We supply ready-to-fly camera drones to film crews and survey firms, who carry them to site and repair them there.
We need a seven-inch FPV quadcopter with an action camera on board, for long flights away from the pilot.

1. Volume and price: 3,000 a year, as a middle-priced product.
2. Take-off mass: 1,480 g with battery and action camera.
3. Endurance: 0.27 hours (16 minutes) of cruise at an average of 280 W. It must fly 5 km out and back with live video and control.
4. Lift: 25 N of peak thrust from each rotor. On short flights it also carries a slung load of 1.5 kg.
5. Propellers: our stock 7 x 3.5 inch type with a 5 mm bore, run at up to 21,500 rpm.
6. Battery: our customers' six-cell packs, 22.2 V and 4.5 Ah, 175 x 44 x 40 mm, 556 g, with an XT60 plug. The pack is changed without tools.
7. Action camera: 58 x 46 x 27 mm, 153 g, with two 3 mm fingers 3.2 mm apart for an M5 screw. It must tilt from 75 degrees down to 45 up.
8. Flight camera: 19 mm wide, with M2 threads in its sides. It must tilt from level to 35 degrees up.
9. Stowage: 540 x 490 x 190 mm with the propellers on.
10. Environment: outdoors from -20 to 40 °C, in damp air, not rain. Grass and hands must be kept off the boards.
11. Repair: a broken arm is changed on site with hand tools and without soldering.
12. It must be visible from both sides at dusk, and easy to find after landing out of sight.
13. The maker machines metal, moulds plastics and assembles boards. It can't make or cut carbon laminate.

---

**What the loads ask for**

The worst flight load on an arm is 25 N upward at its tip. In a hover, a 1.7 kg aircraft needs 1.7 × 9.81 / 4 = 4.2 N from each rotor. With the 1.5 kg load it needs 7.8 N.

Four 7-inch discs sweep 4π × 0.0888² = 0.099 m². At 1.7 kg the ideal hover power is therefore about 140 W, and 280 W allows an overall efficiency of one half. Over 0.27 h that draws 76 Wh from a 100 Wh pack.

**Where the battery goes**

The pack could lie on the roof. It would then cover 175 mm of a roof about 225 mm long, which the video antenna, the cooling vent and the satellite receiver's view of the sky all need. I strap it underneath instead, on two 4 mm rubber pads.

Its centre lies 27.5 mm behind the middle of the rotors. That gives 556 g × 27.5 mm = 15 kg mm against the action camera's 153 g × 170 mm = 26 kg mm, so the pack balances over half of the camera. The price is that the aircraft lands on its strapped battery. A closed nylon skid shields only the pack's front, and underneath just a thin sleeve would part a stone from the cells. The straps therefore also hold a 2 mm shoe of glass-filled nylon under the whole pack. It weighs about 21 g.

**A frame without carbon**

Phenolic laminate is the obvious substitute for carbon. A solid 11 x 8 mm front arm of it, standing 104 mm out from the body, would bend about 2.9 mm under 25 N (taking 7 GPa). In 7075 aluminium the same outline can be channelled from below, 7 mm wide and 6 mm deep, and still bends only 0.5 mm: 25 × 104³ / (3 × 71,000 × 263). The stress at the channel's inner end is 25 × 101.5 / 53.5 = 47 MPa.

That arm has a stiffness of 50 N/mm and carries about 0.1 kg, so it should ring near 110 Hz. Hover speed isn't far above that, so each bell is balanced, and a tap test must confirm the figure.

The arms are clamped between a deck and a keel, both 2 mm 6061 sheet. Their mid-planes are 10 mm apart. Tied by the arms and spacers, they act as one beam. 6061 is soft enough for press nuts to clinch in. The deck is routed, and its edges must be deburred, since leads and hands meet them. The keel is laser-cut.

A load line in the keel's strap slots could chafe the battery's straps. The keel therefore has a closed 5 mm eye on each side, level with the middle of the rotors and 35 mm from the nearest strap. At full thrust each eye carries 1.5 / 3.2 × 100 / 2 = 23 N, which stresses its root to 23 × 7 / 16 = 10 MPa. A bridle with two steel snap hooks is to come in the box. Its legs are 300 mm long, so that they hang clear of the pack's sides.

**Rear arms as triangles**

The rear motors stand about 50 mm behind the deck. A single 11 mm arm there would have a sideways stiffness of about 100 N/mm. Two 9 mm struts that meet at 21 degrees, with roots 82 mm apart, work in tension and compression. As a pinned truss they give about 1,100 N/mm, as long as the clamped tip doesn't slip. The struts key into each other under the motor, and a 2 mm laminate plate below takes the screw heads. The front arms are shorter and stay single.

**The rotor drives**

Each propeller sits directly on an outer-rotor motor, with no gears. At 1,300 rpm/V the motor gives 7.3 mN m per amp, so its 0.30 N m peak takes 41 A from a bridge meant for 42 A. The motor's own drag and warm magnets can use up that last ampere, so the bridge's rating stays open. Torque follows thrust: the loaded hover needs 0.30 × 7.8 / 25 = 0.09 N m, against 0.14 N m lasting.

The wound stator, magnets and bearings are bought. Base, cap and shaft are turned, and the steel ring is turned from tube. At 21,500 rpm each 0.62 g magnet pushes outward with about 50 N, into the ring and not on its bond. The ring is pressed on the aluminium cap with 0.06 mm of interference. Tolerances can take 0.024 mm of that and cooling to -20 °C about 0.015 mm, so 0.02 mm is left to grip.

Two 6 x 12 x 4 mm bearings carry the shaft. The end washer seats on the shaft itself, so its screw doesn't squeeze the balls. A wave washer preloads them with 8 N.

**A closed body that radio can pass**

Aluminium covers would screen the satellite receiver. The roof, side panels and tail wall are therefore glass-filled nylon, with 1.4 mm walls in the roof and panels. Moulding suits 3,000 a year, and the roof and panels need only two-plate tools.

Steel mesh with 1.25 mm openings covers the deck's windows, which would otherwise let in grass from between the plates. A slot in it passes the control antenna's lead. The tail wall rises to 1 mm below the roof. A wall 18 mm high would hold the battery socket, but leave 15 mm open above it.

The video antenna slopes back from the roof. The control antenna stands upright outside the right flank, on a holder between the plates. Five lit slots on each side make the aircraft visible, and a self-powered buzzer helps to find it.

**Two cameras on one nose**

Two 3 mm aluminium cheeks stand 20 mm apart on a milled beam, which deck and keel clamp. The flight camera pivots between them on M2 screws and nylon washers. Above it, a moulded mount with three prongs takes the action camera's fingers, squeezed by an M5 screw. The cheeks squeeze this mount too, since the standoffs through it are 0.3 mm shorter.

**Boards, heat and wiring**

One four-channel speed controller sits on silicone grommets, with the flight controller above it. An aluminium plate under the controller spreads its heat over the deck's windows.

Three leads from each motor run along the arm under tape, and enter through notches in the panels. The 12 V video socket has six ways and the 5 V sockets four, so no 5 V lead fits the 12 V socket. Leads to roof and panels have loops, so that these can be held off while they are plugged in.

**Assembly and repair**

The mesh, rear standoffs, tail wall, nose beam and receiver go on the deck first. Arms and keel follow, then the speed controller and the motors. The motor leads are soldered, and their pads varnished, before the flight controller covers them. The battery leads' joints on the speed controller are varnished too. Nose, panels, roof, skid, battery with its shoe and action camera come after that, then the propellers. The battery is plugged in last.

To change a front arm, take off battery, shoe and skid, cut the tape, and undo four motor screws and two arm bolts. The motor stays on its wires. The bolts run into captive nuts in the deck.

**Check against the brief**

- Volume: the processes suit 3,000 a year. Price: not costed; parts, tools and hours must be priced before release.
- Take-off mass: missed. The pieces add up to about 1,700 g, 220 g over, mostly because of the metal frame. It must be weighed. Arms, deck and keel must be lightened as far as stiffness allows, and how far that is has to be worked out. They weigh about 250 g together, so this can't cure the whole excess. Will you accept the excess that is left?
- Cruise of 16 minutes at 280 W: to be tested. The energy is there, but the excess mass eats into the margin.
- Range: 10 km in 16 minutes needs 10.4 m/s. Speed and radio links are to be tested.
- Peak thrust of 25 N: to be tested. The ideal power is about 507 W and the shaft gives 0.30 × 2,251 = 675 W, so the propeller would have to be 75% efficient, which few this small are. Its thrust and torque at 21,500 rpm must be measured, and motor and bridge enlarged to suit.
- Slung load of 1.5 kg: to be tested. The torque is there, and the load hangs from the keel's two eyes. A pull test must prove them.
- Propellers: the fit is met, a 5 mm bore on a 5 mm threaded shaft. The speed limit isn't: unloaded, a full pack could drive the motor to 25.2 × 1,300 = 32,760 rpm, so the firmware must cap it at 21,500.
- Battery: met, with two straps and one plug.
- Action camera: met, 89 degrees down to 57 up. Whether the clamp holds in hard flight is to be tested.
- Flight camera: met, 0 to 40 degrees.
- Stowage: met, 484 x 440 x 168 mm.
- Cold, heat and damp: to be tested. The boards are varnished, since the vents are open and the body isn't sealed. Sockets, barometer, solder pads and the bridges' cooling faces are masked.
- Boards covered: missed for grass. Roof and panels keep hands off, and mesh and tail wall close the deck's windows and the tail. Thin grass can still pass in under the flight camera, beside the motor leads, round the USB socket, and through the roof's slots of up to 2.6 mm, the 3.2 mm side outlets and the mesh's 3.4 mm slot. A shield that clears the camera's tilt and its lead has to be worked out, and so have plugs round the motor leads that let the panels come off. The USB window also needs a rubber plug, the roof slots and outlets mesh behind them, and the slot silicone round its lead. A heat test must show that the speed controller still gets enough air.
- Arm change: met. A rear strut also comes out with two bolts, once its motor is off and it is eased sideways off its key.
- Visibility and finding: to be tested.
- Maker's means: no piece needs carbon. Who cuts the rubber pads and the laminate tip plates has to be settled.

Two more weak spots remain. A stone that broke through the battery's shoe on landing could pierce a cell and start a fire. Drop tests must show whether 2 mm is thick enough. The main supply has no fuse, since a blown one would drop the aircraft, so pulling the battery plug is the only way to cut the power. Can your crews work with that?

The lighter frame, the bridle, the firmware's speed cap, the shield under the flight camera, the plugs round the motor leads and in the USB window, the mesh behind roof slots and outlets and the slot's silicone aren't in the model that follows. They hold up its release, and so do your answers on the fuse and on the excess mass that is left.

design.py (build123d, millimetres) builds the pieces and their assembly, and ends with product, the parts list, where each made piece names the folder of its shop programs. Its other words: bodies: what moves as one, the first standing still; joins: how the copies of a body hold; joints: a tree, each at 0 in the pose drawn; holds_by: the pair that keeps a setting, or hand, or load; cables: drawn only; order: each copy with the way it comes from, and how far; show: about six seconds of the product at work; in_place: wound, tied or threaded where it sits; carries: the load of its use; yearly: how many are made in a year; spec: the ratings, loads, sizes and flows of such a product; drives: what moves each axis; tools: tool points with their payload; balances: it walks, flies, swims or balances; tolerances: datums, sizes and fits that matter, by piece. Part 1 of 3:

FILE: design.py
"""Seven-inch long-range FPV quadcopter with a closed fuselage, truss rear arms and an action camera."""
import functools
from math import cos, radians, sin, tan

from build123d import *


# The nose points to -y and the aircraft's left is +x. In the fuselage, heights count from the deck's top face.

# ---- Screws and holes
M5_CLEAR, M3_CLEAR, M2_CLEAR, NUT_HOLE, TAPPING_PILOT, PILOT_DEPTH = 5.2, 3.2, 2.2, 4.2, 1.8, 6
MOULDED_CLEAR, MOULDED_PLAY, RIB_GRIP, FLUTE_R, HEAD_ROOM = 3.4, 0.3, 0.08, 1.6, 6.2
DRAFT, SEAT_DRAFT = 1, 0.6  # of the mouldings' walls, and of their seats and bores
SHORT_SCREW, LONG_SCREW, BEAM_SCREW, STACK_SCREW, HINGE_SCREW = 8, 14, 20, 35, 22

# ---- Layers, from the floor up
STRAP_T, SHOE_T, PACK_H, PAD_T, KEEL_T, ARM_T, DECK_T = 1, 2, 40, 4, 2, 8, 2
KEEL_Z = STRAP_T + SHOE_T + PACK_H + PAD_T
ARM_Z = KEEL_Z + KEEL_T
DECK_Z = ARM_Z + ARM_T
DECK_TOP = DECK_Z + DECK_T

# ---- Arms: the motors' places, and each arm's angle to the cross axis
FRONT_MOTOR, REAR_MOTOR = (118, -153), (131, 153)
FRONT_SWEEP, FORE_SWEEP, AFT_SWEEP = -30, 51, 30
FRONT_REACH, FORE_REACH, AFT_REACH = 128, 197, 143  # from the motor to the inner bolt
BOLT_PITCH = 16
ARM_W, STRUT_W, ROOT_W = 11, 9, 11
ARM_CHANNEL, STRUT_CHANNEL = (7, 6, 17), (6, 6, 27)  # in the underside: width, depth, start from the motor
CHANNEL_END = 7  # short of the outer bolt
TRUSS_AXIS, TRUSS_HALF = (FORE_SWEEP + AFT_SWEEP) / 2, (FORE_SWEEP - AFT_SWEEP) / 2
MOTOR_PCD = 19  # four M3 on the usual 19 mm circle of 7 inch motors
LOBE_R, BUMPER_R, SHAFT_RELIEF, INSIDE_R, KEY_GAP = 5, 7.5, 12, 2.5, 0.1
TAPE_W, TAPE_T, TAPE_AT = 14, 0.3, {"front": (42, 78), "rear": (60, 135)}  # tape over the motor leads

# ---- Fuselage
ROOF_H, ROOF_W, ROOF_FALL = 43.4, 26.6, 7
FLANK_LEAN, BOW_X, BOW_ANGLE = 14, 13.5, 34
WALL, SEAM_DROP, SEAM_GAP, EDGE_R, ROOT_R = 1.4, 4.8, 0.25, 1.2, 0.7
NOSE_Y, BROW_Y, CROWN_Y, SKIRT_Y, TAIL_Y, TAIL_LAND = -131, -129, -114, -120, 86, 90
BROW_FOOT, BROW_RAKE, TAIL_RAKE = (-135, 50), 42, 42
INLET, INLET_PITCH, INLETS = (21, 1.1), 2.2, 3  # the lowest one is a notch in the brow's edge
CHEVRON, CHEVRON_AT, CHEVRON_ANGLE = (14, 2), (3.4, -118), 74
BEAK = [(94, 23), (93, 20.5), (76, 15), (75, 0)]
VENT_Y, VENT, VENT_SINK, VENT_SLOTS, VENT_PITCH, VENT_SLOT, VENT_SKEW = -25, (20, 26), 0.6, 8, 4, 2.6, -36
GILL, GILL_AT, GILL_PITCH, GILL_ANGLE = (9, 1.6), (7.5, 61), 9.5, 50
OUTLET, OUTLET_AT, OUTLET_ANGLE = (16, 3.2), (63.5, 17.8), 25
LIGHT_Y, LIGHT_H, LIGHT_PITCH, LIGHT_RAKE, LIGHT_W = -73.7, 28.5, 10.8, 26, 2.8
LIGHT_LENGTHS = (14, 14, 8.5, 8.5, 8.5)
SIDE_SCREWS = ((-97, 13), (80, 23.5))
SIDE_SEATS = (23, 15)
PEGS, LEDGE = ((22.5, -72), (19, 45)), (7, 1.6, 2.6)  # the ledge over each peg: width, thickness, reach past it
LEAD_NOTCHES = ((-100, 13, 5.5), (19, 21, 7.5))  # middle, width and height
POST_D, POST_X, FRONT_POST_Y, REAR_POST_Y = 5, 8, -106, 38
SHORT_POST, MID_POST, LONG_POST, POST_THREAD = 19.7, 30, 50, 10  # the short ones are 0.3 under the camera mount, so that the cheeks squeeze it
ROOF_SEAT = 2.2  # under the cover screws' heads
PORT_Y, ANTENNA_Y, SMA_HOLE, SMA_THREAD = -73, 21, 6.5, 6.35  # SMA, 1/4-36
PORT_RECESS, ANTENNA_RECESS, RECESS_SLOPE = (-77.5, 11, 17.5, 48.8), (ANTENNA_Y, 11.5, 12, 37.8), 8  # middle, width, length, height of the floor
SMA_STUD, SMA_NUT_H, SMA_GRIP, SMA_FLATS = 7.6, 1.6, 4.6, 8  # the panel nut is sunk and leaves 6 of thread for the coupling nut
PORT_BODY, PORT_AXIS, PORT_STUD, PORT_SHANK = 7, 4.8, 5.6, 5  # the spare port is a right-angle socket that lies in its recess
ANTENNA_L, ANTENNA_RISE, ANTENNA_SWIVEL = 128, 13, -14  # the elbow swivels on its socket
TAIL_WALL_Y, TAIL_WALL_T, TAIL_WALL_H, TAIL_FEET = 72, 2.5, 32, (13, 63.5)  # the wall ends 1 under the roof, to keep grass out
MESH_T = 0.5  # over the deck's windows
TRAY_H, TRAY_T, TRAY_FRONT, FORK_T = 23.5, 2, 45, 2  # under the satellite receiver, and round the rear standoff
XT60_H, XT60_W, XT60_T, XT60_PINS, XT60_SCREWS = 9.5, 15.8, 8.2, 7.2, 23  # XT60 panel socket

# ---- Nose
CHEEK_GAP, CHEEK_T = 20, 3
CHEEK_REAR = NOSE_Y - 0.6  # clear of the gate's vestige on the panel's front edge
CHEEK = [(-200, 37), (CHEEK_REAR, 50.4), (CHEEK_REAR, -DECK_T - ARM_T), (-168, -DECK_T - ARM_T), (-181, -5), (-196, 4), (-206, 14.5)]
CHEEK_POCKETS = ([(-134, -1.5), (-156, -1.5), (-156, 35.5), (-134, 38)], [(-158, -1.5), (-183, -0.5), (-183, 29), (-158, 35)], [(-185, 0.5), (-195, 6.5), (-203.5, 17), (-185, 17)])
CHEEK_FLOOR = 1
NOSE_POSTS = ((-179.5, 35.5), (-151, 41.5))
BLOCK_Y, BLOCK_L, BLOCK_SIDE_PITCH, BLOCK_TOP_PITCH = -150, 32, 24, 10  # the nose beam's head
BLOCK_THREAD, BEAM_W, BEAM_FOOT = 6, 9, (25, 10)
FPV_PIVOT, FPV_TILT, FPV_W = (-189, 22.5), 10, 19  # 19 mm micro camera with M2 side threads
FPV_D, FPV_MOST, FPV_SCREWS = 10, 40, 13
HINGE, ACTION_TILT, ACTION_RANGE = (-176.5, 53), 11, (-100, 46)
FINGER_T, FINGER_GAP, FINGER_R, FINGER_PLAY = 3, 3.2, 7.5, 0.25  # GoPro two-finger mount, M5
PRONG_R, PRONG_T, SADDLE, SADDLE_T, SLEEVE_D = 6, 3.2, ((-183, 42.5), (-131.5, 48)), 2.2, 8.2  # the saddle's top face, front and rear
M5_FLATS, M5_NUT_H, NUT_SEAT = 8, 4.7, 6.6  # the hinge nut's pocket
ACTION_W, ACTION_H, ACTION_D, ACTION_FRONT, ACTION_FOOT = 58, 46, 27, -12.3, 8.3
ACTION_LENS = (13.5, 39.5, 28, 4.5)  # across, up, size, proud
ACTION_SCREEN, CASE_SEAM = ((-13, 37.5), (20, 21)), 0.4

# ---- Battery and skid
PACK_W, PACK_FRONT, PACK_REAR, WRAP_T, CELLS = 44, -60, 115, 0.6, 6
PACK_END = 5
STRAP_W, STRAP_Y, STRAP_SLOT = 20, (-45, 58), (3.5, 22)
LOAD_EYE, LOAD_EYE_D = (29, 0), 5  # one on each side of the keel for the slung load, well clear of the straps
PAD_SIZE, PAD_R = (36, 24), 4  # one over each strap
SHOE_RIB, SHOE_R, SHOE_BEVEL = (36, 2), 3, 1.6  # a rib on either side of each strap
SKID_W, SKID_Z, SKID_TOP, SKID_WALL, SKID_BEVEL = 51, 8, 45, 1.6, 2.5  # at its mouth, toward the battery
SKID_KNEE, SKID_FRONT, SKID_FACE = -106, -116, (47, 17.5, 36)  # where its facets start and end; the face's width, lower and upper edge
SKID_DISH, DISH_FLOOR, DISH_DEPTH = (39, 20, 33.5), (20, 24.5, 29), 5  # the sunk facets in its face
SKID_SCREWS, SKID_PAD = ((14, -69), (-14, -69), (0, -96.5)), 3.4

# ---- Motor: 30 x 8 stator, 12 slots, 14 poles
BASE_D, BASE_T, SCALLOP_AT, SCALLOP_R, TUBE_D, TUBE_TOP, STATOR_SEAT_D = 26, 4.5, 15, 6.6, 14.5, 16.5, 15.8
BEARING_BORE, BEARING_D, BEARING_W, BEARING_STOP_D = 6, 12, 4, 10.8  # MR126ZZ
BEARING_SEAT, LOWER_BEARING_Z = BEARING_D - 0.015, 0.5  # an N6 seat, which still grips when the aluminium is hot
JOURNAL_D = BEARING_BORE - 0.01  # a slip fit, 0.002 to 0.015 loose
UPPER_BEARING_Z = TUBE_TOP - BEARING_W
STATOR_D, STATOR_Z, STATOR_H, SLOTS, YOKE_D, TOOTH_W = 30, 7.5, 8, 12, 19, 3.2
POLES, AIR_GAP, MAGNET_H, MAGNET_ARC = 14, 0.25, 9, 21
RING_D, RING_BORE, RING_Z, RING_H = 37, 33.6, 6, 12  # 1.7 of steel carries the magnets' flux short of its knee
CAP_D, CAP_Z, SPIGOT_H, SPIGOT_BORE, CAP_RIM, CAP_TOP = 37, 16, 2, 31, 19.8, 21.5
CAP_SEAT_D, CAP_CEILING, SPOKES, SPOKE_W, WINDOW_IN, WINDOW_OUT, WINDOW_R = 16, 18.2, 6, 3, 8.8, 15.2, 1.7
COMB_H, NOTCH_ARC = 1.5, MAGNET_ARC + 0.4  # the cap's teeth space the magnets
COLLAR_D, PRESS, RING_PRESS, BOND, LEAD_IN = 7.6, 0.03, 0.06, 0.04, 0.3  # the ring still grips when the aluminium is cold
# The end washer seats on the shaft and carries the thrust. A wave washer under the collar preloads both bearings, and takes up the tolerances from 0.4 to 1.
WAVE_FITTED, WAVE_FREE, END_WASHER_T = 0.6, 1.3, 0.5
COLLAR_Z = TUBE_TOP + WAVE_FITTED
SHAFT_END, SHAFT_TOP, PROP_SHAFT_D, THREAD_FROM, END_THREAD = LOWER_BEARING_Z, 37.5, 5, 27.5, 8.5

# ---- Propeller: 7 x 3.5 inch, three blades, 5 mm bore
BLADES, PROP_HUB_D, PROP_HUB_H, PROP_BORE, CORE_AT = 3, 16.4, 6.5, 5.1, 5.3
PROP_WASHER, WASHER_TOP_D, WASHER_RIM = (17, 2), 10, 0.8
# The blades arch down to a pointed tip; the first three sections flare into the hub.
BLADE = [  # radius, leading edge, trailing edge, height at mid chord, pitch angle, thickness, thickness of the trailing edge
    (4.6, 6.2, -6.2, 2.8, 5, 4.8, 2.6), (9, 5.6, -6.4, 2.5, 13, 3.9, 1.5), (14, 6.2, -7.4, 2.1, 21, 3, 0.8), (21, 7.4, -9.4, 1.3, 25, 2.3, 0.45),
    (30, 8.6, -11.2, 0.4, 24, 1.9, 0.35), (42, 8.7, -11.3, -0.7, 19, 1.7, 0.35), (55, 7.2, -9.7, -1.9, 14.5, 1.45, 0.35), (68, 4.8, -8, -3.3, 12, 1.25, 0.35),
    (78, 2.4, -6.6, -4.4, 10.5, 1.1, 0.35), (85, 0, -5.6, -5.2, 9.5, 0.9, 0.35), (88.7, -2.4, -4.8, -5.6, 9, 0.7, 0.35),
]
CAMBER = 0.04  # of the chord

# ---- Electronics
STACK_Y, STACK_PITCH, STACK_HOLE, BOARD_T = -45, 30.5, 4, 1.6  # 30.5 mm flight stack
M3_NUT_H, M3_COLLAR, SPACER_D, GROMMET_D, GROMMET_SHORT, GROMMET_LONG = 2.4, 1.6, 6, 6, 2, 3
ESC_H = M3_NUT_H + M3_COLLAR + GROMMET_SHORT
FC_H = ESC_H + BOARD_T + 2 * GROMMET_LONG
ESC_W, ESC_FRONT, ESC_REAR, FC_SIZE, FC_FRONT, BOARD_R, LIGHT_R, LIGHT_HOLE = 38, -40, 49, 37, -26.5, 2.5, 1.5, 2.4
PHASE_X, PHASE_Y, PHASE_PITCH, PHASE_HOLE, BATTERY_HOLE = 16.4, 29.4, 6.4, 2.15, 3.75
SPREADER_W, SPREADER_T, GAP_PAD, BRIDGE_X = 28, 2, (8, 19, 2), 9.6
BATTERY_PAD, CAPACITORS, COIL_AT, ESC_SOCKET = (4.2, 44), ((0, 24.5), (0, 35.1)), (0, -34.2), (0, -33, 90)
GUARD, GUARD_STOP = (24, 9.4, 3.5), 0.5
FC_SOCKETS = {"buzzer": (7.2, -14.6, 0), "lights": (7.2, -22.4, 0), "receiver": (14.6, 4.2, 90), "satellite": (-4.9, 14.6, 180)}  # 5 V, four ways, one pin-out
FC_VIDEO, FC_HARNESS, USB_AT = (4.3, 14.6, 180), (-3.6, -14.6, 0), (-14.9, 0, -90)  # the 12 V socket has six ways, so that no 5 V lead fits it
SOCKET_H, PLUG_SEAT, PLUG_H = 4.25, 1.2, 4.6  # JST SH, 1 mm pitch, top entry
LIGHT_BOARD, LIGHT_X, LIGHT_SCREWS, LIGHT_SOCKET, LENS_FLANGE, BOSS_D = (52, 9, 1), 10, 3 * LIGHT_PITCH, -5.4, (58, 17, 1.2), 4.4
VTX_PITCH, VTX_H, VTX_CASE = 20, 36.4, (14, 26, 4.5)  # 20 mm video transmitter pattern
RECEIVER_Y, SATELLITE_Y, BUZZER_Y = 50, 56, -119
DIPOLE_AT, DIPOLE_L, DIPOLE_STEM, STEM_D = (-48, -23.5), 58, 38, 3  # half a wave at 2.4 GHz
PHASE_LEAD, POWER_LEAD, SIGNAL_LEAD, LIGHT_LEAD = 2, 4.5, 1.4, 0.8

LOW = (Align.CENTER, Align.CENTER, Align.MIN)
HIGH = (Align.CENTER, Align.CENTER, Align.MAX)


# ================================================================ Layout

def roof(y):
    return ROOF_H - y * tan(radians(ROOF_FALL))


def flank_x(y, h):
    return ROOF_W / 2 + (roof(y) - h) * tan(radians(FLANK_LEAN))


def on_roof(y, drop=0):
    return Plane((0, y, roof(y)), x_dir=(1, 0, 0), z_dir=(0, sin(radians(ROOF_FALL)), cos(radians(ROOF_FALL)))).offset(-drop)


def on_flank(y, h, inset=0, side=1):
    """The leaning side wall, with z pointing out and y up."""
    lean = tan(radians(FLANK_LEAN))
    taper = lean * tan(radians(ROOF_FALL))
    return Plane((side * flank_x(y, h), y, h), x_dir=(-taper, side, 0), z_dir=(side, taper, lean)).offset(-inset)


def along_arm(motor, sweep, distance, aside=0):
    """The place on a left arm that lies so far in from its motor."""
    c, s = cos(radians(sweep)), sin(radians(sweep))
    return motor[0] - distance * c - aside * s, motor[1] - distance * s + aside * c


def both_sides(points):
    return [(side * x, y) for x, y in points for side in (1, -1)]


def whole(half):
    """A closed outline from its left half."""
    return half + [(-x, y) for x, y in reversed(half)]


def root_bolts(motor, sweep, reach):
    return both_sides([along_arm(motor, sweep, d) for d in (reach, reach - BOLT_PITCH)])


FRONT_BOLTS = root_bolts(FRONT_MOTOR, FRONT_SWEEP, FRONT_REACH)
FORE_BOLTS = root_bolts(REAR_MOTOR, FORE_SWEEP, FORE_REACH)
AFT_BOLTS = root_bolts(REAR_MOTOR, AFT_SWEEP, AFT_REACH)
ARM_BOLTS = FRONT_BOLTS + FORE_BOLTS + AFT_BOLTS
STACK_HOLES = both_sides([(STACK_PITCH / 2, -STACK_PITCH / 2), (STACK_PITCH / 2, STACK_PITCH / 2)])
STACK_BOLTS = [(x, y + STACK_Y) for x, y in STACK_HOLES]
FRONT_POSTS, REAR_POSTS = both_sides([(POST_X, FRONT_POST_Y)]), both_sides([(POST_X, REAR_POST_Y)])
COVER_POSTS = [(*at, LONG_POST) for at in FRONT_POSTS] + [(*at, MID_POST) for at in REAR_POSTS]
BLOCK_TOP_SCREWS = [(0, BLOCK_Y + k * BLOCK_TOP_PITCH / 2) for k in (-1, 1)]
BLOCK_SIDE_SCREWS = [(BLOCK_Y + k * BLOCK_SIDE_PITCH / 2, -DECK_T - ARM_T / 2) for k in (-1, 1)]
LIGHT_PLACES = [(k - (len(LIGHT_LENGTHS) - 1) / 2) * LIGHT_PITCH for k in range(len(LIGHT_LENGTHS))]
LIGHT_BOSSES = [LIGHT_Y + k * LIGHT_SCREWS / 2 for k in (-1, 1)]
PRONG_X = (FINGER_GAP + FINGER_PLAY) / 2 + FINGER_T


def corners(sketch):
    """The vertices at which two edges of a sketch meet at an angle."""
    found = []
    for vertex in sketch.vertices():
        ways = [e.tangent_at(end) for e in sketch.edges() for end in (0, 1) if (e.position_at(end) - Vector(vertex)).length < 1e-4]
        if ways[0].cross(ways[1]).length > 0.02:
            found.append(vertex)
    return found


def boss(d, height, draft=DRAFT):
    """A moulded post along z, d across at its end on z = 0, which widens toward its root."""
    with BuildPart() as post:
        Cone(d / 2, d / 2 + height * tan(radians(draft)), height, align=LOW)
    return post.part


def turned(profile):
    """A solid of revolution about z from its (radius, height) outline."""
    with BuildPart() as solid:
        with BuildSketch(Plane.XZ):
            Polygon(*profile, align=None)
        revolve(axis=Axis.Z)
    return solid.part


# ================================================================ Frame plates

def motor_pad():
    with BuildSketch() as pad:
        Circle(MOTOR_PCD / 2)
        with PolarLocations(MOTOR_PCD / 2, 4, 45):
            Circle(LOBE_R)
    return pad.sketch


def motor_holes():
    with BuildSketch() as holes:
        Circle(SHAFT_RELIEF / 2)
        with PolarLocations(MOTOR_PCD / 2, 4, 45):
            Circle(M3_CLEAR / 2)
    return holes.sketch


def channel(size, reach):
    """Lightens an arm between its motor pad and its root. Arms are built underside up."""
    width, depth, start = size
    end = reach - BOLT_PITCH - CHANNEL_END
    with BuildPart() as room:
        with BuildSketch(Plane.XY.offset(ARM_T)):
            with Locations((-(start + end) / 2, 0)):
                SlotOverall(end - start, width)
        extrude(amount=-depth)
    return room.part


def make_front_arm():
    with BuildPart() as arm:
        with BuildSketch() as plan:
            add(motor_pad())
            with Locations((-FRONT_REACH / 2, 0)):
                SlotCenterToCenter(FRONT_REACH, ARM_W)
            fillet(corners(plan), INSIDE_R)
            add(motor_holes(), mode=Mode.SUBTRACT)
            with Locations((-FRONT_REACH, 0), (BOLT_PITCH - FRONT_REACH, 0)):
                Circle(M3_CLEAR / 2, mode=Mode.SUBTRACT)
        extrude(amount=ARM_T)
        add(channel(ARM_CHANNEL, FRONT_REACH), mode=Mode.SUBTRACT)
    return arm.part


def strut(reach, side):
    """One leg of a rear truss. It owns half of the motor pad, and keys into the other leg along their common face."""
    with BuildSketch() as other_half:
        key = [(-60, 0), (-16.5, 0), (-14, 1.8), (-11, 1.8), (-8.5, 0), (20, 0)]
        Polygon(*[(x, y - side * KEY_GAP / 2) for x, y in key], (20, side * 20), (-60, side * 20), align=None)
        fillet(other_half.vertices().filter_by_position(Axis.X, -17, -8), INSIDE_R)
    turn = Rot(0, 0, -side * TRUSS_HALF)
    shoulder = BOLT_PITCH + ROOT_W / 2 - reach
    with BuildPart() as leg:
        with BuildSketch() as plan:
            add(turn * motor_pad())
            with Locations(turn * Pos(MOTOR_PCD / 2, 0)):
                Circle(BUMPER_R)
            half = [(0, STRUT_W / 2), (shoulder + 8, STRUT_W / 2), (shoulder, ROOT_W / 2), (-reach, ROOT_W / 2)]
            Polygon(*half, *[(x, -y) for x, y in reversed(half)], align=None)
            with Locations((-reach, 0)):
                Circle(ROOT_W / 2)
            fillet(corners(plan), INSIDE_R)
            add(turn * other_half.sketch, mode=Mode.SUBTRACT)
            add(turn * motor_holes(), mode=Mode.SUBTRACT)
            with Locations((-reach, 0), (BOLT_PITCH - reach, 0)):
                Circle(M3_CLEAR / 2, mode=Mode.SUBTRACT)
        extrude(amount=ARM_T)
        add(channel(STRUT_CHANNEL, reach), mode=Mode.SUBTRACT)
    return leg.part


def make_right_fore_strut():
    return strut(FORE_REACH, 1)


def make_right_aft_strut():
    return strut(AFT_REACH, -1)


def make_left_fore_strut():
    return mirror(make_right_fore_strut(), about=Plane.XZ)


def make_left_aft_strut():
    return mirror(make_right_aft_strut(), about=Plane.XZ)


def make_tip_plate():
    with BuildPart() as plate:
        with BuildSketch() as plan:
            add(motor_pad())
            fillet(corners(plan), INSIDE_R)
            add(motor_holes(), mode=Mode.SUBTRACT)
        extrude(amount=KEEL_T)
    return plate.part


def make_deck():
    tongue, ledge = CHEEK_GAP / 2 - 0.1, 1
    half = [(tongue, BLOCK_Y - BLOCK_L / 2), (tongue, NOSE_Y + 3), (17.5, NOSE_Y + 4.5), (flank_x(-110, 0) + ledge, -110), (flank_x(74, 0) + ledge, 74), (30, 87), (30, 96), (22, 102), (9, 97)]
    with BuildPart() as deck:
        with BuildSketch() as plan:
            Polygon(*whole(half), align=None)
            fillet(plan.vertices(), INSIDE_R)
            for y, width, length in ((STACK_Y, 21, 38), (-74.5, 28, 12), (-15, 30, 13), (25, 26, 15)):  # cooling windows
                with Locations((0, y)):
                    RectangleRounded(width, length, 3, mode=Mode.SUBTRACT)
            with Locations(ARM_BOLTS + both_sides([TAIL_FEET])):
                Circle(NUT_HOLE / 2, mode=Mode.SUBTRACT)
            with Locations(STACK_BOLTS + FRONT_POSTS + REAR_POSTS + BLOCK_TOP_SCREWS + both_sides(PEGS)):
                Circle(M3_CLEAR / 2, mode=Mode.SUBTRACT)
        extrude(amount=DECK_T)
    return deck.part


def make_keel():
    """With the deck it makes one beam from the nose to the rear roots, and it carries the battery. Four spacers on the stack screws back its front pad."""
    ear, waist, reach = PACK_W / 2 + 5.5, PACK_W / 2, STRAP_SLOT[1] / 2 + 3
    (front, rear), (eye_x, eye_y) = STRAP_Y, LOAD_EYE
    half = [(BEAM_FOOT[0] / 2, FRONT_POST_Y - 6), (28, -102), (28, -92), (SKID_W / 2, -84), (SKID_W / 2, -66), (ear, front - reach), (ear, front + reach), (waist, -21),
            (waist, eye_y - 12), (eye_x + 5, eye_y - 5), (eye_x + 5, eye_y + 5), (waist, eye_y + 12), (waist, 34),
            (ear, rear - reach), (ear, rear + reach), (30, 87), (30, 96), (22, 100), (8, 90)]
    with BuildPart() as keel:
        with BuildSketch() as plan:
            Polygon(*whole(half), align=None)
            fillet(plan.vertices(), 3)
            with Locations(both_sides([(PACK_W / 2 + STRAP_T / 2, y) for y in STRAP_Y])):
                SlotOverall(STRAP_SLOT[1] + 2, STRAP_SLOT[0], rotation=90, mode=Mode.SUBTRACT)
            for y, width, length in ((-72, 16, 20), (front, 24, 12), (-15.5, 30, 15), (30.5, 30, 21), (rear, 24, 12)):
                with Locations((0, y)):
                    RectangleRounded(width, length, 3, mode=Mode.SUBTRACT)
            with Locations(ARM_BOLTS + FRONT_POSTS + STACK_BOLTS):
                Circle(M3_CLEAR / 2, mode=Mode.SUBTRACT)
            with Locations(both_sides([LOAD_EYE])):
                Circle(LOAD_EYE_D / 2, mode=Mode.SUBTRACT)
            with Locations(*SKID_SCREWS):
                Circle(NUT_HOLE / 2, mode=Mode.SUBTRACT)
        extrude(amount=KEEL_T)
    return keel.part


def make_right_cheek():
    """Lies flat, inner face up: its x is the aircraft's y, and its y is the height."""
    with BuildPart() as cheek:
        with BuildSketch() as side:
            Polygon(*CHEEK, align=None)
            fillet(side.vertices(), 1.5)
            with Locations(*NOSE_POSTS, *BLOCK_SIDE_SCREWS):
                Circle(M3_CLEAR / 2, mode=Mode.SUBTRACT)
            with Locations(FPV_PIVOT):
                Circle(M2_CLEAR / 2, mode=Mode.SUBTRACT)
        extrude(amount=CHEEK_T)
        with BuildSketch(Plane.XY.offset(CHEEK_FLOOR)) as pockets:
            for pocket in CHEEK_POCKETS:
                Polygon(*pocket, align=None)
            fillet(pockets.vertices(), INSIDE_R)
        extrude(amount=CHEEK_T, dir=(0, 0, 1), mode=Mode.SUBTRACT)
    return cheek.part


def make_left_cheek():
    return mirror(make_right_cheek(), about=Plane.XZ)


def make_nose_beam():
    """Carries the cheeks. Its foot is clamped between deck and keel by the front standoffs' bolts."""
    foot_y = FRONT_POST_Y - BLOCK_Y
    with BuildPart() as beam:
        with BuildSketch() as plan:
            Rectangle(BEAM_W, foot_y, align=(Align.CENTER, Align.MIN))
            Rectangle(BEAM_W, BLOCK_SIDE_PITCH)
            with GridLocations(0, BLOCK_SIDE_PITCH, 1, 2):
                Rectangle(CHEEK_GAP, BLOCK_L - BLOCK_SIDE_PITCH)
            with Locations((0, foot_y)):
                Rectangle(*BEAM_FOOT)
            fillet(plan.vertices().filter_by(lambda v: abs(abs(v.X) - BEAM_W / 2) < 0.01), 3.5)
            with Locations(both_sides([(POST_X, foot_y)])):
                Circle(M3_CLEAR / 2, mode=Mode.SUBTRACT)
            with Locations([(x, y - BLOCK_Y) for x, y in BLOCK_TOP_SCREWS]):
                Circle(1.5, mode=Mode.SUBTRACT)
        extrude(amount=-ARM_T)
        for side in (1, -1):
            with Locations(Plane((side * CHEEK_GAP / 2, 0, -ARM_T / 2), x_dir=(0, 1, 0), z_dir=(side, 0, 0))):
                with GridLocations(BLOCK_SIDE_PITCH, 0, 2, 1):
                    Cylinder(1.5, BLOCK_THREAD, align=HIGH, mode=Mode.SUBTRACT)
                    Cylinder(1.25, CHEEK_GAP, align=HIGH, mode=Mode.SUBTRACT)
    return beam.part


def standoff(length):
    """Drilled through and tapped M3 from both ends."""
    with BuildPart() as post:
        Cylinder(POST_D / 2, length, align=LOW)
        chamfer(post.edges().filter_by(GeomType.CIRCLE), LEAD_IN)
        Hole(1.25)
        with Locations((0, 0, 0), (0, 0, length)):
            Cylinder(1.5, 2 * POST_THREAD, mode=Mode.SUBTRACT)
    return post.part


def make_short_standoff():
    return standoff(SHORT_POST)


def make_middle_standoff():
    return standoff(MID_POST)


def make_long_standoff():
    return standoff(LONG_POST)


def make_battery_pad():
    with BuildPart() as pad:
        with BuildSketch():
            RectangleRounded(*PAD_SIZE, PAD_R)
        extrude(amount=PAD_T)
    return pad.part


# ================================================================ Mouldings

def bow(side=1):
    """The upright facet that leads a flank in to the cheek, with z pointing out."""
    return Plane((side * BOW_X, NOSE_Y, 0), x_dir=(0, 0, 1), z_dir=(side * cos(radians(BOW_ANGLE)), -sin(radians(BOW_ANGLE)), 0))


def hull(outline, inset=0.0):
    """The fuselage's solid behind a side outline, between the leaning flanks and the facets of the bow."""
    with BuildPart() as body:
        with BuildSketch(Plane.YZ):
            Polygon(*outline, align=None)
        extrude(amount=40, both=True)
        for side in (1, -1):
            split(bisect_by=on_flank(0, 0, inset, side), keep=Keep.BOTTOM)
            split(bisect_by=bow(side).offset(-inset), keep=Keep.BOTTOM)
    return body.part


def cabin(inset=WALL):
    """The room between the side panels, carried on past their edges."""
    return hull([(NOSE_Y - 20, -20), (NOSE_Y - 20, 75), (120, 50), (120, -20)], inset)


def seam(y, gap=0.0):
    return y, roof(y) - SEAM_DROP - gap


def under_cover(gap=0.0):
    """All that lies below the cover's edge, which follows the roof and drops to the brow's foot."""
    (y, h), reach = BROW_FOOT, 30
    with BuildPart() as room:
        with BuildSketch(Plane.YZ):
            Polygon((y - reach, 0), (TAIL_Y + reach, 0), seam(TAIL_Y + reach, gap), seam(SKIRT_Y, gap), (y, h - gap), (y - reach, h - gap), align=None)
        extrude(amount=reach, both=True)
    return room.part


@functools.cache
def canopy(inset=0.0):
    """The cover's body, carried on below its edge: raked brow, level crown, falling roof and raked tail."""
    crown, tail, deep = roof(CROWN_Y), roof(TAIL_Y), 14
    with BuildPart() as body:
        with BuildSketch(Plane.YZ):
            Polygon((BROW_Y - deep * tan(radians(BROW_RAKE)), crown - deep), (TAIL_Y - 60, tail - deep), (TAIL_Y + deep * tan(radians(TAIL_RAKE)), tail - deep),
                    (TAIL_Y, tail), (CROWN_Y, crown), (BROW_Y, crown), align=None)
            if inset:
                offset(amount=-inset, kind=Kind.INTERSECTION)
        extrude(amount=30, both=True)
        for side in (1, -1):
            split(bisect_by=on_flank(0, 0, inset, side), keep=Keep.BOTTOM)
        hidden = [edge for face in body.faces() if face.normal_at().Z < 0 for edge in face.edges()]
        fillet([edge for edge in body.edges() if edge not in hidden and abs(edge.center().Y - CROWN_Y) > 1], ROOT_R if inset else EDGE_R)
    return body.part


def recess(size, wall=0.0):
    """An oblong hollow in the roof with a level floor, or the tub round it."""
    y, width, length, floor = size
    with BuildPart() as hollow:
        with BuildSketch(Plane.XY.offset(floor - wall)):
            with Locations((0, y)):
                RectangleRounded(width + 2 * wall, length + 2 * wall, ROOT_R + wall)
        extrude(amount=8, taper=-RECESS_SLOPE)
    return hollow.part


def cover_hollows():
    """The wells for the four screws, and the recesses for the two antenna ports."""
    with BuildPart() as hollows:
        with Locations([(x, y, h + ROOF_SEAT) for x, y, h in COVER_POSTS]):
            add(boss(HEAD_ROOM, 10))
        for size in (PORT_RECESS, ANTENNA_RECESS):
            add(recess(size))
    return hollows.part


def cover_bosses():
    """Bosses for the standoffs and the video transmitter, each joined to the skirt, and the tubs under the recesses."""
    transmitter = [(x, VENT_Y + y, VTX_H) for x, y in both_sides([(VTX_PITCH / 2, -VTX_PITCH / 2), (VTX_PITCH / 2, VTX_PITCH / 2)])]
    with BuildPart() as bosses:
        for places, d in ((COVER_POSTS, HEAD_ROOM + 2 * WALL), (transmitter, BOSS_D)):
            with Locations(places):
                add(boss(d, 14))
            for x, y, _ in places:
                with BuildSketch(Plane.XY.offset(roof(y))):
                    with Locations((x * (1 + 3 / abs(x)), y)):
                        Rectangle(6, 0.8 * d)
                extrude(amount=1 - SEAM_DROP, taper=DRAFT)
        with Locations(transmitter):
            Cylinder(TAPPING_PILOT / 2, PILOT_DEPTH + 0.5, align=LOW, mode=Mode.SUBTRACT)
        for size in (PORT_RECESS, ANTENNA_RECESS):
            add(recess(size, WALL))
        with BuildSketch(Plane.XY.offset(ANTENNA_RECESS[3] - WALL)):  # a collar keeps the antenna's socket from turning
            with Locations((0, ANTENNA_Y)):
                RegularPolygon((SMA_FLATS + MOULDED_PLAY) / 2 + 1.2, 6, major_radius=False)
                RegularPolygon((SMA_FLATS + MOULDED_PLAY) / 2, 6, major_radius=False, mode=Mode.SUBTRACT)
        extrude(amount=-2)
        add(canopy(WALL - 0.3), mode=Mode.INTERSECT)
    return bosses.part


def make_top_cover():
    with BuildPart() as cover:
        add(canopy())
        add(canopy(WALL), mode=Mode.SUBTRACT)
        add(under_cover(), mode=Mode.SUBTRACT)
        split(bisect_by=Plane.XZ.offset(-BROW_FOOT[0]), keep=Keep.BOTTOM)
        split(bisect_by=Plane.XZ.offset(-TAIL_LAND))
        with BuildSketch(on_roof(VENT_Y, WALL + VENT_SINK)):  # the grille lies a little below the roof
            RectangleRounded(VENT[0] + 2 * WALL, VENT[1] + 2 * WALL, 1)
        extrude(amount=WALL, taper=-10)
        with BuildSketch(on_roof(VENT_Y, VENT_SINK)):
            RectangleRounded(*VENT, 0.6)
        extrude(amount=1, taper=-10, mode=Mode.SUBTRACT)
        with BuildSketch(Plane.XY.offset(roof(CROWN_Y) + 1)):
            with Locations(Pos(0, VENT_Y - 0.1) * Rot(0, 0, VENT_SKEW)):
                with GridLocations(0, VENT_PITCH, 1, VENT_SLOTS):
                    Rectangle(2 * VENT[1], VENT_SLOT)
            with Locations((0, VENT_Y - 0.1)):
                Rectangle(VENT[0] - 0.6, VENT[1] - 0.8, mode=Mode.INTERSECT)
            for side in (1, -1):
                with Locations([(side * GILL_AT[0], GILL_AT[1] + k * GILL_PITCH) for k in range(3)]):
                    SlotOverall(*GILL, rotation=side * GILL_ANGLE)
                with Locations((side * CHEVRON_AT[0], CHEVRON_AT[1])):
                    SlotOverall(*CHEVRON, rotation=side * CHEVRON_ANGLE)
            with Locations([(0, BROW_FOOT[0] + k * INLET_PITCH) for k in range(INLETS)]):
                SlotOverall(*INLET)
        extrude(amount=-40, mode=Mode.SUBTRACT)
        add(cover_bosses())
        add(cover_hollows(), mode=Mode.SUBTRACT)
        with Locations(COVER_POSTS):
            Cylinder(MOULDED_CLEAR / 2, ROOF_SEAT, align=LOW, mode=Mode.SUBTRACT)
        with Locations((0, PORT_Y, PORT_RECESS[3]), (0, ANTENNA_Y, ANTENNA_RECESS[3])):
            Cylinder(SMA_HOLE / 2, WALL, align=HIGH, mode=Mode.SUBTRACT)
    return cover.part


def light_slots(play=0.0):
    """In the side view."""
    with BuildSketch() as slots:
        for x, length in zip(LIGHT_PLACES, LIGHT_LENGTHS):
            with Locations(Location((LIGHT_Y + x, LIGHT_H), 90 - LIGHT_RAKE) * Pos(4.8 - length / 2, 0)):
                SlotOverall(length - play, LIGHT_W - play)
    return slots.sketch


def outward(x, y, h):
    return Plane((x, y, h), x_dir=(0, 1, 0), z_dir=(1, 0, 0))


def panel_seats():
    """The spot faces under the two screws' heads."""
    with BuildPart() as seats:
        with Locations([outward(seat, *at) for at, seat in zip(SIDE_SCREWS, SIDE_SEATS)]):
            add(boss(HEAD_ROOM, 4))
    return seats.part


def panel_bosses():
    """Sleeves that reach in to the standoffs, posts for the light board, and the ledges that carry the pegs."""
    width, thick, past = LEDGE
    with BuildPart() as bosses:
        for at, length, seat in zip(SIDE_SCREWS, (MID_POST, SHORT_POST), SIDE_SEATS):
            with Locations(outward(length / 2, *at)):
                add(boss(MOULDED_CLEAR + 2 * WALL, seat - length / 2))
            with Locations(outward(seat - WALL, *at)):
                add(boss(HEAD_ROOM + 2, 4))
        for y in LIGHT_BOSSES:
            post = outward(LIGHT_X + LIGHT_BOARD[2], y, LIGHT_H)
            with Locations(post):
                add(boss(BOSS_D, 10))
                Cylinder(TAPPING_PILOT / 2, flank_x(y, LIGHT_H) - post.origin.X - 1.2, align=LOW, mode=Mode.SUBTRACT)
        for x, y in PEGS:
            with BuildSketch(outward(x - past, y, 0)):
                Rectangle(width, 2 * thick)
            extrude(amount=8, taper=-DRAFT)
        split(bisect_by=Plane.XY)
        split(bisect_by=on_flank(0, 0, WALL / 2), keep=Keep.BOTTOM)
        with Locations(*PEGS):
            Cone(1.1, (M3_CLEAR - MOULDED_PLAY) / 2, DECK_T + 0.6, align=HIGH)
    return bosses.part


@functools.cache
def side_panel():
    with BuildPart() as panel:
        add(hull([(NOSE_Y, 0), (NOSE_Y, 60), (TAIL_Y, roof(TAIL_Y)), *BEAK]))
        add(under_cover(SEAM_GAP), mode=Mode.INTERSECT)
        add(cabin(), mode=Mode.SUBTRACT)
        split(bisect_by=Plane.YZ)
        with BuildSketch(Plane.YZ):
            add(light_slots())
            with Locations(OUTLET_AT):
                SlotOverall(*OUTLET, rotation=OUTLET_ANGLE)
            for y, width, height in LEAD_NOTCHES:
                with Locations((y, 0)):
                    RectangleRounded(width, 2 * height, 2.5)
        extrude(amount=40, mode=Mode.SUBTRACT)
        add(panel_bosses())
        add(panel_seats(), mode=Mode.SUBTRACT)
        with Locations([outward(0, *at) for at in SIDE_SCREWS]):
            Cylinder(MOULDED_CLEAR / 2, 30, align=LOW, mode=Mode.SUBTRACT)
    return panel.part


def make_left_panel():
    return side_panel()


def make_right_panel():  # the left one's mirror image, with a window for the USB plug
    with BuildPart() as panel:
        add(side_panel().mirror(Plane.YZ))
        with BuildSketch(Plane.YZ.offset(-16)):
            with Locations((STACK_Y + USB_AT[1], FC_H + BOARD_T + 1.6)):
                RectangleRounded(13.5, 7.5, 3)
        extrude(amount=-10, mode=Mode.SUBTRACT)
    return panel.part


def make_left_lens():
    """Five ribs fill the panel's slots. Their flange slips over the light board's posts, and is bonded to the panel with clear epoxy."""
    with BuildPart() as ribs:
        with BuildSketch(Plane.YZ):
            add(light_slots(0.4))
        extrude(amount=30)
        split(bisect_by=on_flank(0, 0), keep=Keep.BOTTOM)
    with BuildPart() as lens:
        with BuildSketch(Plane.YZ):
            with Locations((LIGHT_Y - 1, LIGHT_H - 1.7)):
                RectangleRounded(*LENS_FLANGE[:2], 2)
            with Locations([(y, LIGHT_H) for y in LIGHT_BOSSES]):
                Circle(BOSS_D / 2 + MOULDED_PLAY, mode=Mode.SUBTRACT)
        extrude(amount=30)
        split(bisect_by=on_flank(0, 0, WALL), keep=Keep.BOTTOM)
        add(ribs.part)
        split(bisect_by=on_flank(0, 0, WALL + LENS_FLANGE[2]))
    return lens.part


def make_right_lens():
    return mirror(make_left_lens(), about=Plane.YZ)


def make_tail_wall():
    """Closes the tail and holds the battery socket. Its tray carries the satellite receiver close under the plastic roof, and its fork holds the rear standoff down."""
    back, (post_y, post_h), jaw = TAIL_WALL_Y + TAIL_WALL_T, SIDE_SCREWS[1], (POST_D + FORK_T) / 2
    front, neck = Plane.XZ.offset(-TAIL_WALL_Y), SHORT_POST - MOULDED_PLAY
    with BuildPart() as wall:
        add(hull([(TAIL_WALL_Y, 0), (TAIL_WALL_Y, TAIL_WALL_H), (back, TAIL_WALL_H - 0.1), (back, 0)], WALL + 0.4))
        with BuildSketch(front):
            Rectangle(neck, 2 * (post_h + jaw + FORK_T / 2))
        extrude(amount=-TAIL_WALL_T, taper=DRAFT)
        with BuildSketch(front):  # fork
            with Locations((0, post_h - jaw), (0, post_h + jaw)):
                Rectangle(neck, FORK_T)
        extrude(amount=TAIL_WALL_Y - post_y - POST_D / 2 - 0.5, taper=DRAFT)
        with BuildSketch(front):  # tray
            with Locations((0, TRAY_H - TRAY_T / 2)):
                Rectangle(neck, TRAY_T)
        extrude(amount=TAIL_WALL_Y - TRAY_FRONT, taper=SEAT_DRAFT)
        with BuildSketch(front):  # the rib under it
            with Locations((0, TRAY_H - TRAY_T / 2)):
                Rectangle(WALL + 0.2, 6, align=(Align.CENTER, Align.MAX))
        extrude(amount=16, taper=SEAT_DRAFT)
        with BuildSketch(front):  # foot
            RectangleRounded(2 * TAIL_FEET[0] + 9, 2 * TAIL_WALL_T, 1)
        extrude(amount=TAIL_WALL_Y - TAIL_FEET[1] + 4.5, taper=SEAT_DRAFT)
        split(bisect_by=Plane.XY)
        with BuildSketch(front):
            with Locations((0, XT60_H)):
                Rectangle(XT60_W + 0.4, XT60_T + 0.4)
                with GridLocations(XT60_SCREWS, 0, 2, 1):
                    Circle(MOULDED_CLEAR / 2)
        extrude(amount=-TAIL_WALL_T, mode=Mode.SUBTRACT)
        with Locations(both_sides([TAIL_FEET])):
            Cylinder(MOULDED_CLEAR / 2, 8, mode=Mode.SUBTRACT)
    return wall.part


def both_ways(outline, half):
    """A side outline, drawn out from the middle plane to both sides with draft."""
    with BuildPart() as solid:
        with BuildSketch(Plane.YZ):
            add(outline)
        extrude(amount=half, dir=(1, 0, 0), taper=SEAT_DRAFT)
        mirror(about=Plane.YZ)
    return solid.part


def ribbed_bore():
    """Three crush ribs grip a standoff about its middle; the flutes between them take what they give."""
    with BuildPart() as bore:
        for x in (-CHEEK_GAP / 2, 0, CHEEK_GAP / 2):
            draft = abs(x) * tan(radians(SEAT_DRAFT))
            with BuildSketch(Plane.YZ.offset(x)):
                Circle((POST_D - RIB_GRIP) / 2 + draft)
                with PolarLocations(POST_D / 2 - FLUTE_R + MOULDED_PLAY, 3, 90):
                    Circle(FLUTE_R + draft)
        loft(ruled=True)
    return bore.part


def between_prongs(half, draft=SEAT_DRAFT):
    """A wedge about the middle plane, so far to each side at the hinge's height, which widens upward by the draft."""
    (y, h), reach, lean = HINGE, 20, tan(radians(draft))
    with BuildPart() as wedge:
        with BuildSketch(Plane.XZ.offset(-y)):
            Polygon(*whole([(half - reach * lean, h - reach), (half + reach * lean, h + reach)]), align=None)
        extrude(amount=PRONG_R + 3, both=True)
    return wedge.part


def prongs():
    """The outer two carry the screw and its nut; the middle one is a friction leaf, slotted from above."""
    (y, h), foot = HINGE, SADDLE[0][1] - 0.5
    with BuildSketch() as side:
        Polygon((y - PRONG_R - 0.3, foot), (y + PRONG_R + 1.5, foot + 1), (y + PRONG_R, h), (y - PRONG_R, h), align=None)
        with Locations(HINGE):
            Circle(PRONG_R)
    with BuildPart() as leaf:
        with BuildSketch(Plane.YZ):
            add(side.sketch)
            with Locations(HINGE):
                Circle(M5_CLEAR / 2 + 0.1, mode=Mode.SUBTRACT)
                Polygon(*whole([(M5_CLEAR / 2 + 0.1, 0), (M5_CLEAR / 2 + 0.3, PRONG_R)]), align=None, mode=Mode.SUBTRACT)
        extrude(amount=FINGER_GAP, both=True)
        add(between_prongs((FINGER_GAP - FINGER_PLAY) / 2, -SEAT_DRAFT), mode=Mode.INTERSECT)
    with BuildPart() as fork:
        add(both_ways(side.sketch, PRONG_X + PRONG_T))
        with Locations(outward(CHEEK_GAP / 2, *HINGE) * Rot(180, 0, 0)):  # seat of the screw's head
            add(boss(2 * PRONG_R - 1.4, 3))
        with Locations(outward(-NUT_SEAT - M5_NUT_H, *HINGE)):
            add(boss(2 * PRONG_R + 0.4, M5_NUT_H + NUT_SEAT))
        add(between_prongs(PRONG_X), mode=Mode.SUBTRACT)
        with BuildSketch(outward(-NUT_SEAT, *HINGE)):  # the nut is pressed in
            RegularPolygon((M5_FLATS - RIB_GRIP) / 2, 6, major_radius=False, rotation=30)
        extrude(amount=-M5_NUT_H, taper=-DRAFT, mode=Mode.SUBTRACT)
        with Locations(outward(0, *HINGE)):
            Cylinder((5 + MOULDED_PLAY) / 2, 2 * CHEEK_GAP, mode=Mode.SUBTRACT)
        add(leaf.part)
    return fork.part


def make_camera_mount():
    """Three prongs on a saddle that the two nose standoffs run through. Its tail roofs the nose, and its web ends the flight camera's tilt."""
    ((front, low), (rear, high)), (fore_post, aft_post), most = SADDLE, NOSE_POSTS, radians(FPV_MOST)
    back, knee = FPV_D / 2, -FPV_D / 2 * tan(most / 2)
    with BuildSketch() as saddle:
        Polygon((front, low), (front, fore_post[1]), (front + 4.4, fore_post[1]), (front + 4.4, low - SADDLE_T + 0.5), (rear, high - SADDLE_T + 0.3), (rear, high), align=None)
    with BuildPart() as mount:
        add(both_ways(saddle.sketch, CHEEK_GAP / 2))
        with Locations([outward(side * CHEEK_GAP / 2, *at) * Rot(90 + 90 * side, 0, 0) for at in NOSE_POSTS for side in (1, -1)]):
            add(boss(SLEEVE_D, CHEEK_GAP / 2, SEAT_DRAFT))
        with BuildSketch(Plane.YZ):  # web
            Polygon((front + 1, low - 1), fore_post, (-172, 29), (aft_post[0], aft_post[1] - 3), (rear - 2, high - 1.4), align=None)
            with Locations(FPV_PIVOT):
                Polygon((back, -8), (back + 3, -8), (back + 6, -2), (20, 8), (20, 14), (12, 14), (back + (9 - knee) * tan(most), 9), (back, knee), align=None)
        extrude(amount=SADDLE_T / 2, both=True)
        with Locations([(0, *at) for at in NOSE_POSTS]):
            add(ribbed_bore(), mode=Mode.SUBTRACT)
        add(prongs())
    return mount.part


def facets(*rows):
    """A faceted solid along y through bevelled oblongs: y, width, lower edge, upper edge, bevel."""
    with BuildPart() as solid:
        for y, width, low, high, bevel in rows:
            with BuildSketch(Plane.XZ.offset(-y)) as section:
                with Locations((0, (low + high) / 2)):
                    Rectangle(width, high - low)
                chamfer(section.vertices(), bevel)
        loft(ruled=True)
    return solid.part


def skid_body(wall=0.0):
    """The skid's outside, or the room in it. Behind sloping facets the wall counts more along y."""
    draft, bevel, (width, low, high) = (PACK_FRONT - SKID_KNEE) * tan(radians(DRAFT)), SKID_BEVEL - 0.4 * wall, SKID_FACE
    with BuildPart() as body:
        add(facets((PACK_FRONT, SKID_W - 2 * wall, SKID_Z + wall, SKID_TOP - wall, bevel),
                   (SKID_KNEE + 0.4 * wall, SKID_W - 2 * (draft + wall), SKID_Z + draft + wall, SKID_TOP - draft - wall, bevel),
                   (SKID_FRONT + wall, width - 1.8 * wall, low + 0.4 * wall, high - 0.4 * wall, bevel)))
        add(facets(*[(y + wall, width + 0.5 * wall, low - 0.4 * wall, high + 0.4 * wall, 1) for y, (width, low, high) in ((SKID_FRONT, SKID_DISH), (SKID_FRONT + DISH_DEPTH, DISH_FLOOR))]), mode=Mode.SUBTRACT)
    return body.part


def skid_seat(y):
    """The height of the top wall's underside."""
    return SKID_TOP - SKID_WALL - (PACK_FRONT - y) * tan(radians(DRAFT))


def skid_holes():
    """Three screws and their driver pass the floor, and seat under the top wall."""
    with BuildPart() as holes:
        for x, y in SKID_SCREWS:
            with Locations((x, y, SKID_Z)):
                Cylinder(HEAD_ROOM / 2, SKID_WALL + 1, align=LOW)
            with Locations((x, y, skid_seat(y) - 0.2)):
                add(boss(MOULDED_CLEAR, KEEL_Z - skid_seat(y) + 0.2, SEAT_DRAFT))
    return holes.part


def make_skid():
    """A closed, faceted crash nose ahead of the battery, which shuts its mouth."""
    with BuildPart() as skid:
        add(skid_body())
        with Locations([Location((*at, KEEL_Z), (180, 0, 0)) for at in SKID_SCREWS]):  # pads hold it clear of the frame's bolt heads
            add(boss(HEAD_ROOM + 2, SKID_PAD, 5))
        add(skid_body(SKID_WALL), mode=Mode.SUBTRACT)
        add(skid_holes(), mode=Mode.SUBTRACT)
    return skid.part

def make_battery_shoe():
    """Shields the battery's underside from stones. It is built underside up; its ribs keep it from sliding along the straps."""
    with BuildPart() as shoe:
        with BuildSketch():
            with Locations((0, (PACK_FRONT + PACK_REAR) / 2)):
                RectangleRounded(PACK_W, PACK_REAR - PACK_FRONT, SHOE_R)
        extrude(amount=SHOE_T)
        chamfer(shoe.faces().sort_by(Axis.Z)[-1].edges(), SHOE_BEVEL)
        with BuildSketch(Plane.XY.offset(SHOE_T)):
            with Locations([(0, y + side * (STRAP_W / 2 + 1.5)) for y in STRAP_Y for side in (1, -1)]):
                Rectangle(*SHOE_RIB)
        extrude(amount=STRAP_T, taper=DRAFT)
    return shoe.part


def make_terminal_guard():
    """Caps the two bolts under the battery joints. Its rail stops the speed controller's overhang in a hard landing."""
    width, length, height = GUARD
    with BuildPart() as guard:
        with BuildSketch():
            RectangleRounded(width, length, 2)
        extrude(amount=height, taper=DRAFT)
        with BuildSketch(Plane.XY.offset(height)):
            with Locations((0, length / 2 - 1)):
                RectangleRounded(width - 8, WALL, 0.5)
        extrude(amount=ESC_H - GUARD_STOP - height, taper=DRAFT)
        with BuildSketch():
            RectangleRounded(width - 2 * WALL, length - 2 * WALL, 2)
        extrude(amount=height - 1.1, taper=DRAFT, mode=Mode.SUBTRACT)
        fillet(guard.faces().filter_by(Plane.XY).sort_by(Axis.Z)[1].edges(), 0.5)
    return guard.part


def make_antenna_holder():
    """Sits on the two rear spacers between deck and keel; the control antenna's stem is bonded in its cradle, out to the right."""
    bore, height, stem_y, groove = SPACER_D + MOULDED_PLAY, ARM_T - MOULDED_PLAY, DIPOLE_AT[1] - STACK_Y - STACK_PITCH / 2, STEM_D + 0.2
    with BuildPart() as holder:
        with BuildSketch():
            Rectangle(STACK_PITCH, WALL + 0.3)
            with Locations((-STACK_PITCH / 2 - 1, stem_y)):
                RectangleRounded(12, groove + 2 * WALL + 0.4, 1)
            with GridLocations(STACK_PITCH, 0, 2, 1):
                Circle(bore / 2 + WALL + 0.2)
        extrude(amount=height, taper=DRAFT)
        with Locations([Location((side * STACK_PITCH / 2, 0, height), (180, 0, 0)) for side in (1, -1)]):
            add(boss(bore, height, SEAT_DRAFT), mode=Mode.SUBTRACT)
        with BuildSketch(outward(-STACK_PITCH / 2 + 5.5, stem_y, ARM_T / 2)):
            Circle(groove / 2)
            Polygon(*whole([(groove / 2, 0), (groove / 2 + 0.1, ARM_T / 2)]), align=None)
        extrude(amount=-STACK_PITCH / 2, mode=Mode.SUBTRACT)
    return holder.part


# ================================================================ Motor

def make_motor_base():
    seat, stop, tube, lower = BEARING_SEAT / 2, BEARING_STOP_D / 2, TUBE_D / 2 - BOND / 2, LOWER_BEARING_Z + BEARING_W
    with BuildPart() as base:
        add(turned([
            (seat + LEAD_IN, 0), (BASE_D / 2, 0), (BASE_D / 2, BASE_T - 0.5), (BASE_D / 2 - 0.5, BASE_T), (STATOR_SEAT_D / 2, BASE_T), (STATOR_SEAT_D / 2, STATOR_Z), (tube, STATOR_Z),
            (tube, TUBE_TOP - LEAD_IN), (tube - LEAD_IN, TUBE_TOP), (seat + LEAD_IN, TUBE_TOP), (seat, TUBE_TOP - LEAD_IN), (seat, UPPER_BEARING_Z), (stop, UPPER_BEARING_Z), (stop, lower), (seat, lower), (seat, LEAD_IN)]))
        with BuildSketch():  # scallops between the four legs let air and leads through
            with PolarLocations(SCALLOP_AT, 4):
                Circle(SCALLOP_R)
        extrude(amount=BASE_T, mode=Mode.SUBTRACT)
        with PolarLocations(MOTOR_PCD / 2, 4, 45):
            Cylinder(1.5, BASE_T, align=LOW, mode=Mode.SUBTRACT)
    return base.part


def bell_window():
    with BuildSketch() as window:
        Circle(WINDOW_OUT)
        Circle(WINDOW_IN, mode=Mode.SUBTRACT)
        apex, half = SPOKE_W / 2 / sin(radians(180 / SPOKES)), tan(radians(180 / SPOKES))
        Polygon((apex, 0), (apex + 20, -20 * half), (apex + 20, 20 * half), align=None, mode=Mode.INTERSECT)
        fillet(corners(window), WINDOW_R)
    return window.sketch


def sector(angle):
    """A wedge about the x axis, from the middle to beyond the bell."""
    with BuildSketch() as wedge:
        Polygon((0, 0), *[(CAP_D, side * CAP_D * tan(radians(angle / 2))) for side in (-1, 1)], align=None)
    return wedge.sketch


def make_bell_cap():
    bore, spigot, tips = BEARING_BORE / 2, (RING_BORE + RING_PRESS) / 2, CAP_Z - COMB_H
    with BuildPart() as cap:
        add(turned([
            (bore + LEAD_IN, CAP_CEILING), (SPIGOT_BORE / 2, CAP_CEILING), (SPIGOT_BORE / 2, tips), (spigot - LEAD_IN, tips), (spigot, tips + LEAD_IN), (spigot, CAP_Z + SPIGOT_H),
            (CAP_D / 2, CAP_Z + SPIGOT_H), (CAP_D / 2, CAP_RIM - 0.5), (CAP_D / 2 - 0.5, CAP_RIM), (CAP_SEAT_D / 2 + 0.5, CAP_TOP - 0.5), (CAP_SEAT_D / 2, CAP_TOP), (bore, CAP_TOP), (bore, CAP_CEILING + LEAD_IN)]))
        with BuildSketch(Plane.XY.offset(CAP_TOP)):
            with PolarLocations(0, SPOKES):
                add(bell_window())
        extrude(amount=CAP_Z - CAP_TOP, mode=Mode.SUBTRACT)
        with BuildSketch(Plane.XY.offset(CAP_Z)):  # a notch for each magnet, which stops on its floor
            with PolarLocations(0, POLES):
                add(sector(NOTCH_ARC))
        extrude(amount=-COMB_H, mode=Mode.SUBTRACT)
    return cap.part


def make_flux_ring():
    with BuildPart() as ring:
        Cylinder(RING_D / 2, RING_H, align=LOW)
        Hole(RING_BORE / 2)
        chamfer(ring.edges().filter_by(GeomType.CIRCLE).group_by(Axis.Z)[-1], LEAD_IN)
    return ring.part


def make_motor_shaft():
    journal, seat, stud = JOURNAL_D / 2, (BEARING_BORE + PRESS) / 2, PROP_SHAFT_D / 2
    with BuildPart() as shaft:
        add(turned([
            (0, SHAFT_END), (journal - LEAD_IN, SHAFT_END), (journal, SHAFT_END + LEAD_IN), (journal, COLLAR_Z), (COLLAR_D / 2, COLLAR_Z), (COLLAR_D / 2, CAP_CEILING), (seat, CAP_CEILING),
            (seat, CAP_TOP - 0.8), (stud, CAP_TOP - 0.3), (stud, SHAFT_TOP - 0.8), (stud - 0.8, SHAFT_TOP), (0, SHAFT_TOP)]))
        with Locations((0, 0, SHAFT_END)):
            Cylinder(1.5, END_THREAD, align=LOW, mode=Mode.SUBTRACT)
            Cylinder(1.25, END_THREAD + 2, align=LOW, mode=Mode.SUBTRACT)
    return shaft.part


def make_propeller_washer():
    d, h = PROP_WASHER
    with BuildPart() as washer:
        add(turned([(M5_CLEAR / 2, 0), (d / 2, 0), (d / 2, WASHER_RIM), (WASHER_TOP_D / 2, h), (M5_CLEAR / 2, h)]))
    return washer.part


def make_stator_core():
    with BuildPart() as core:
        with BuildSketch():
            Circle(STATOR_D / 2)
            Circle(STATOR_D / 2 - 1, mode=Mode.SUBTRACT)
            with PolarLocations(STATOR_D / 2 - 0.5, SLOTS, 180 / SLOTS):
                Rectangle(3, 1.8, mode=Mode.SUBTRACT)
            with PolarLocations((YOKE_D + STATOR_D) / 4 - 0.5, SLOTS):
                Rectangle((STATOR_D - YOKE_D) / 2, TOOTH_W)
            Circle(YOKE_D / 2)
            Circle(TUBE_D / 2, mode=Mode.SUBTRACT)
        extrude(amount=STATOR_H)
    return core.part


def make_winding():
    """Twelve coils, the crossovers under them, and the sleeve in which the three leads leave."""
    with BuildPart() as coil:
        for radius, width in ((YOKE_D / 2 + 0.2, 4.6), (STATOR_D / 2 - 1.5, 6.4)):
            with BuildSketch(Plane.YZ.offset(radius)):
                with Locations((0, STATOR_H / 2)):
                    RectangleRounded(width, STATOR_H + 4, 2)
        loft()
        Box(STATOR_D, TOOTH_W, STATOR_H, align=LOW, mode=Mode.SUBTRACT)
    with BuildPart() as winding:
        with PolarLocations(0, SLOTS):
            add(coil.part)
        add(turned([(9.2, -2.5), (11, -2.5), (11, -1.2), (9.2, -1.2)]))
        with Locations((-12.5, 0, 0.3 - STATOR_Z)):
            Box(5, 7, STATOR_Z - 2.4, align=LOW)
    return winding.part


def lining(inner, height):
    """An arc that is bonded into the flux ring, about the x axis."""
    outer = RING_BORE / 2 - BOND / 2
    with BuildPart() as arc:
        with BuildSketch():
            Circle(outer)
            Circle(inner, mode=Mode.SUBTRACT)
            add(sector(MAGNET_ARC), mode=Mode.INTERSECT)
        extrude(amount=height)
    return arc.part


def make_magnet():
    return lining(STATOR_D / 2 + AIR_GAP, MAGNET_H)


def make_balancing_putty():
    """Each bell is spun on a balancing machine and brought to G2.5, 3 mg at the ring, by a dab on the skirt under its magnets."""
    return lining(RING_BORE / 2 - 1, CAP_Z - MAGNET_H - RING_Z - LEAD_IN)


def bearing_rings():
    """Balls and shields count with the outer ring, as one ridge that runs in the inner ring's groove"""
    def race(radius):
        return [(radius, 0), (radius, BEARING_W / 2 - 0.8), (radius - 0.4, BEARING_W / 2), (radius, BEARING_W / 2 + 0.8), (radius, BEARING_W)]
    return [turned([(d / 2, 0), *race(radius), (d / 2, BEARING_W)]) for d, radius in ((BEARING_D, 4.05), (BEARING_BORE, 4))]


def ring(outer, bore, height):
    with BuildPart() as part:
        Cylinder(outer / 2, height, align=LOW)
        Hole(bore / 2)
    return part.part
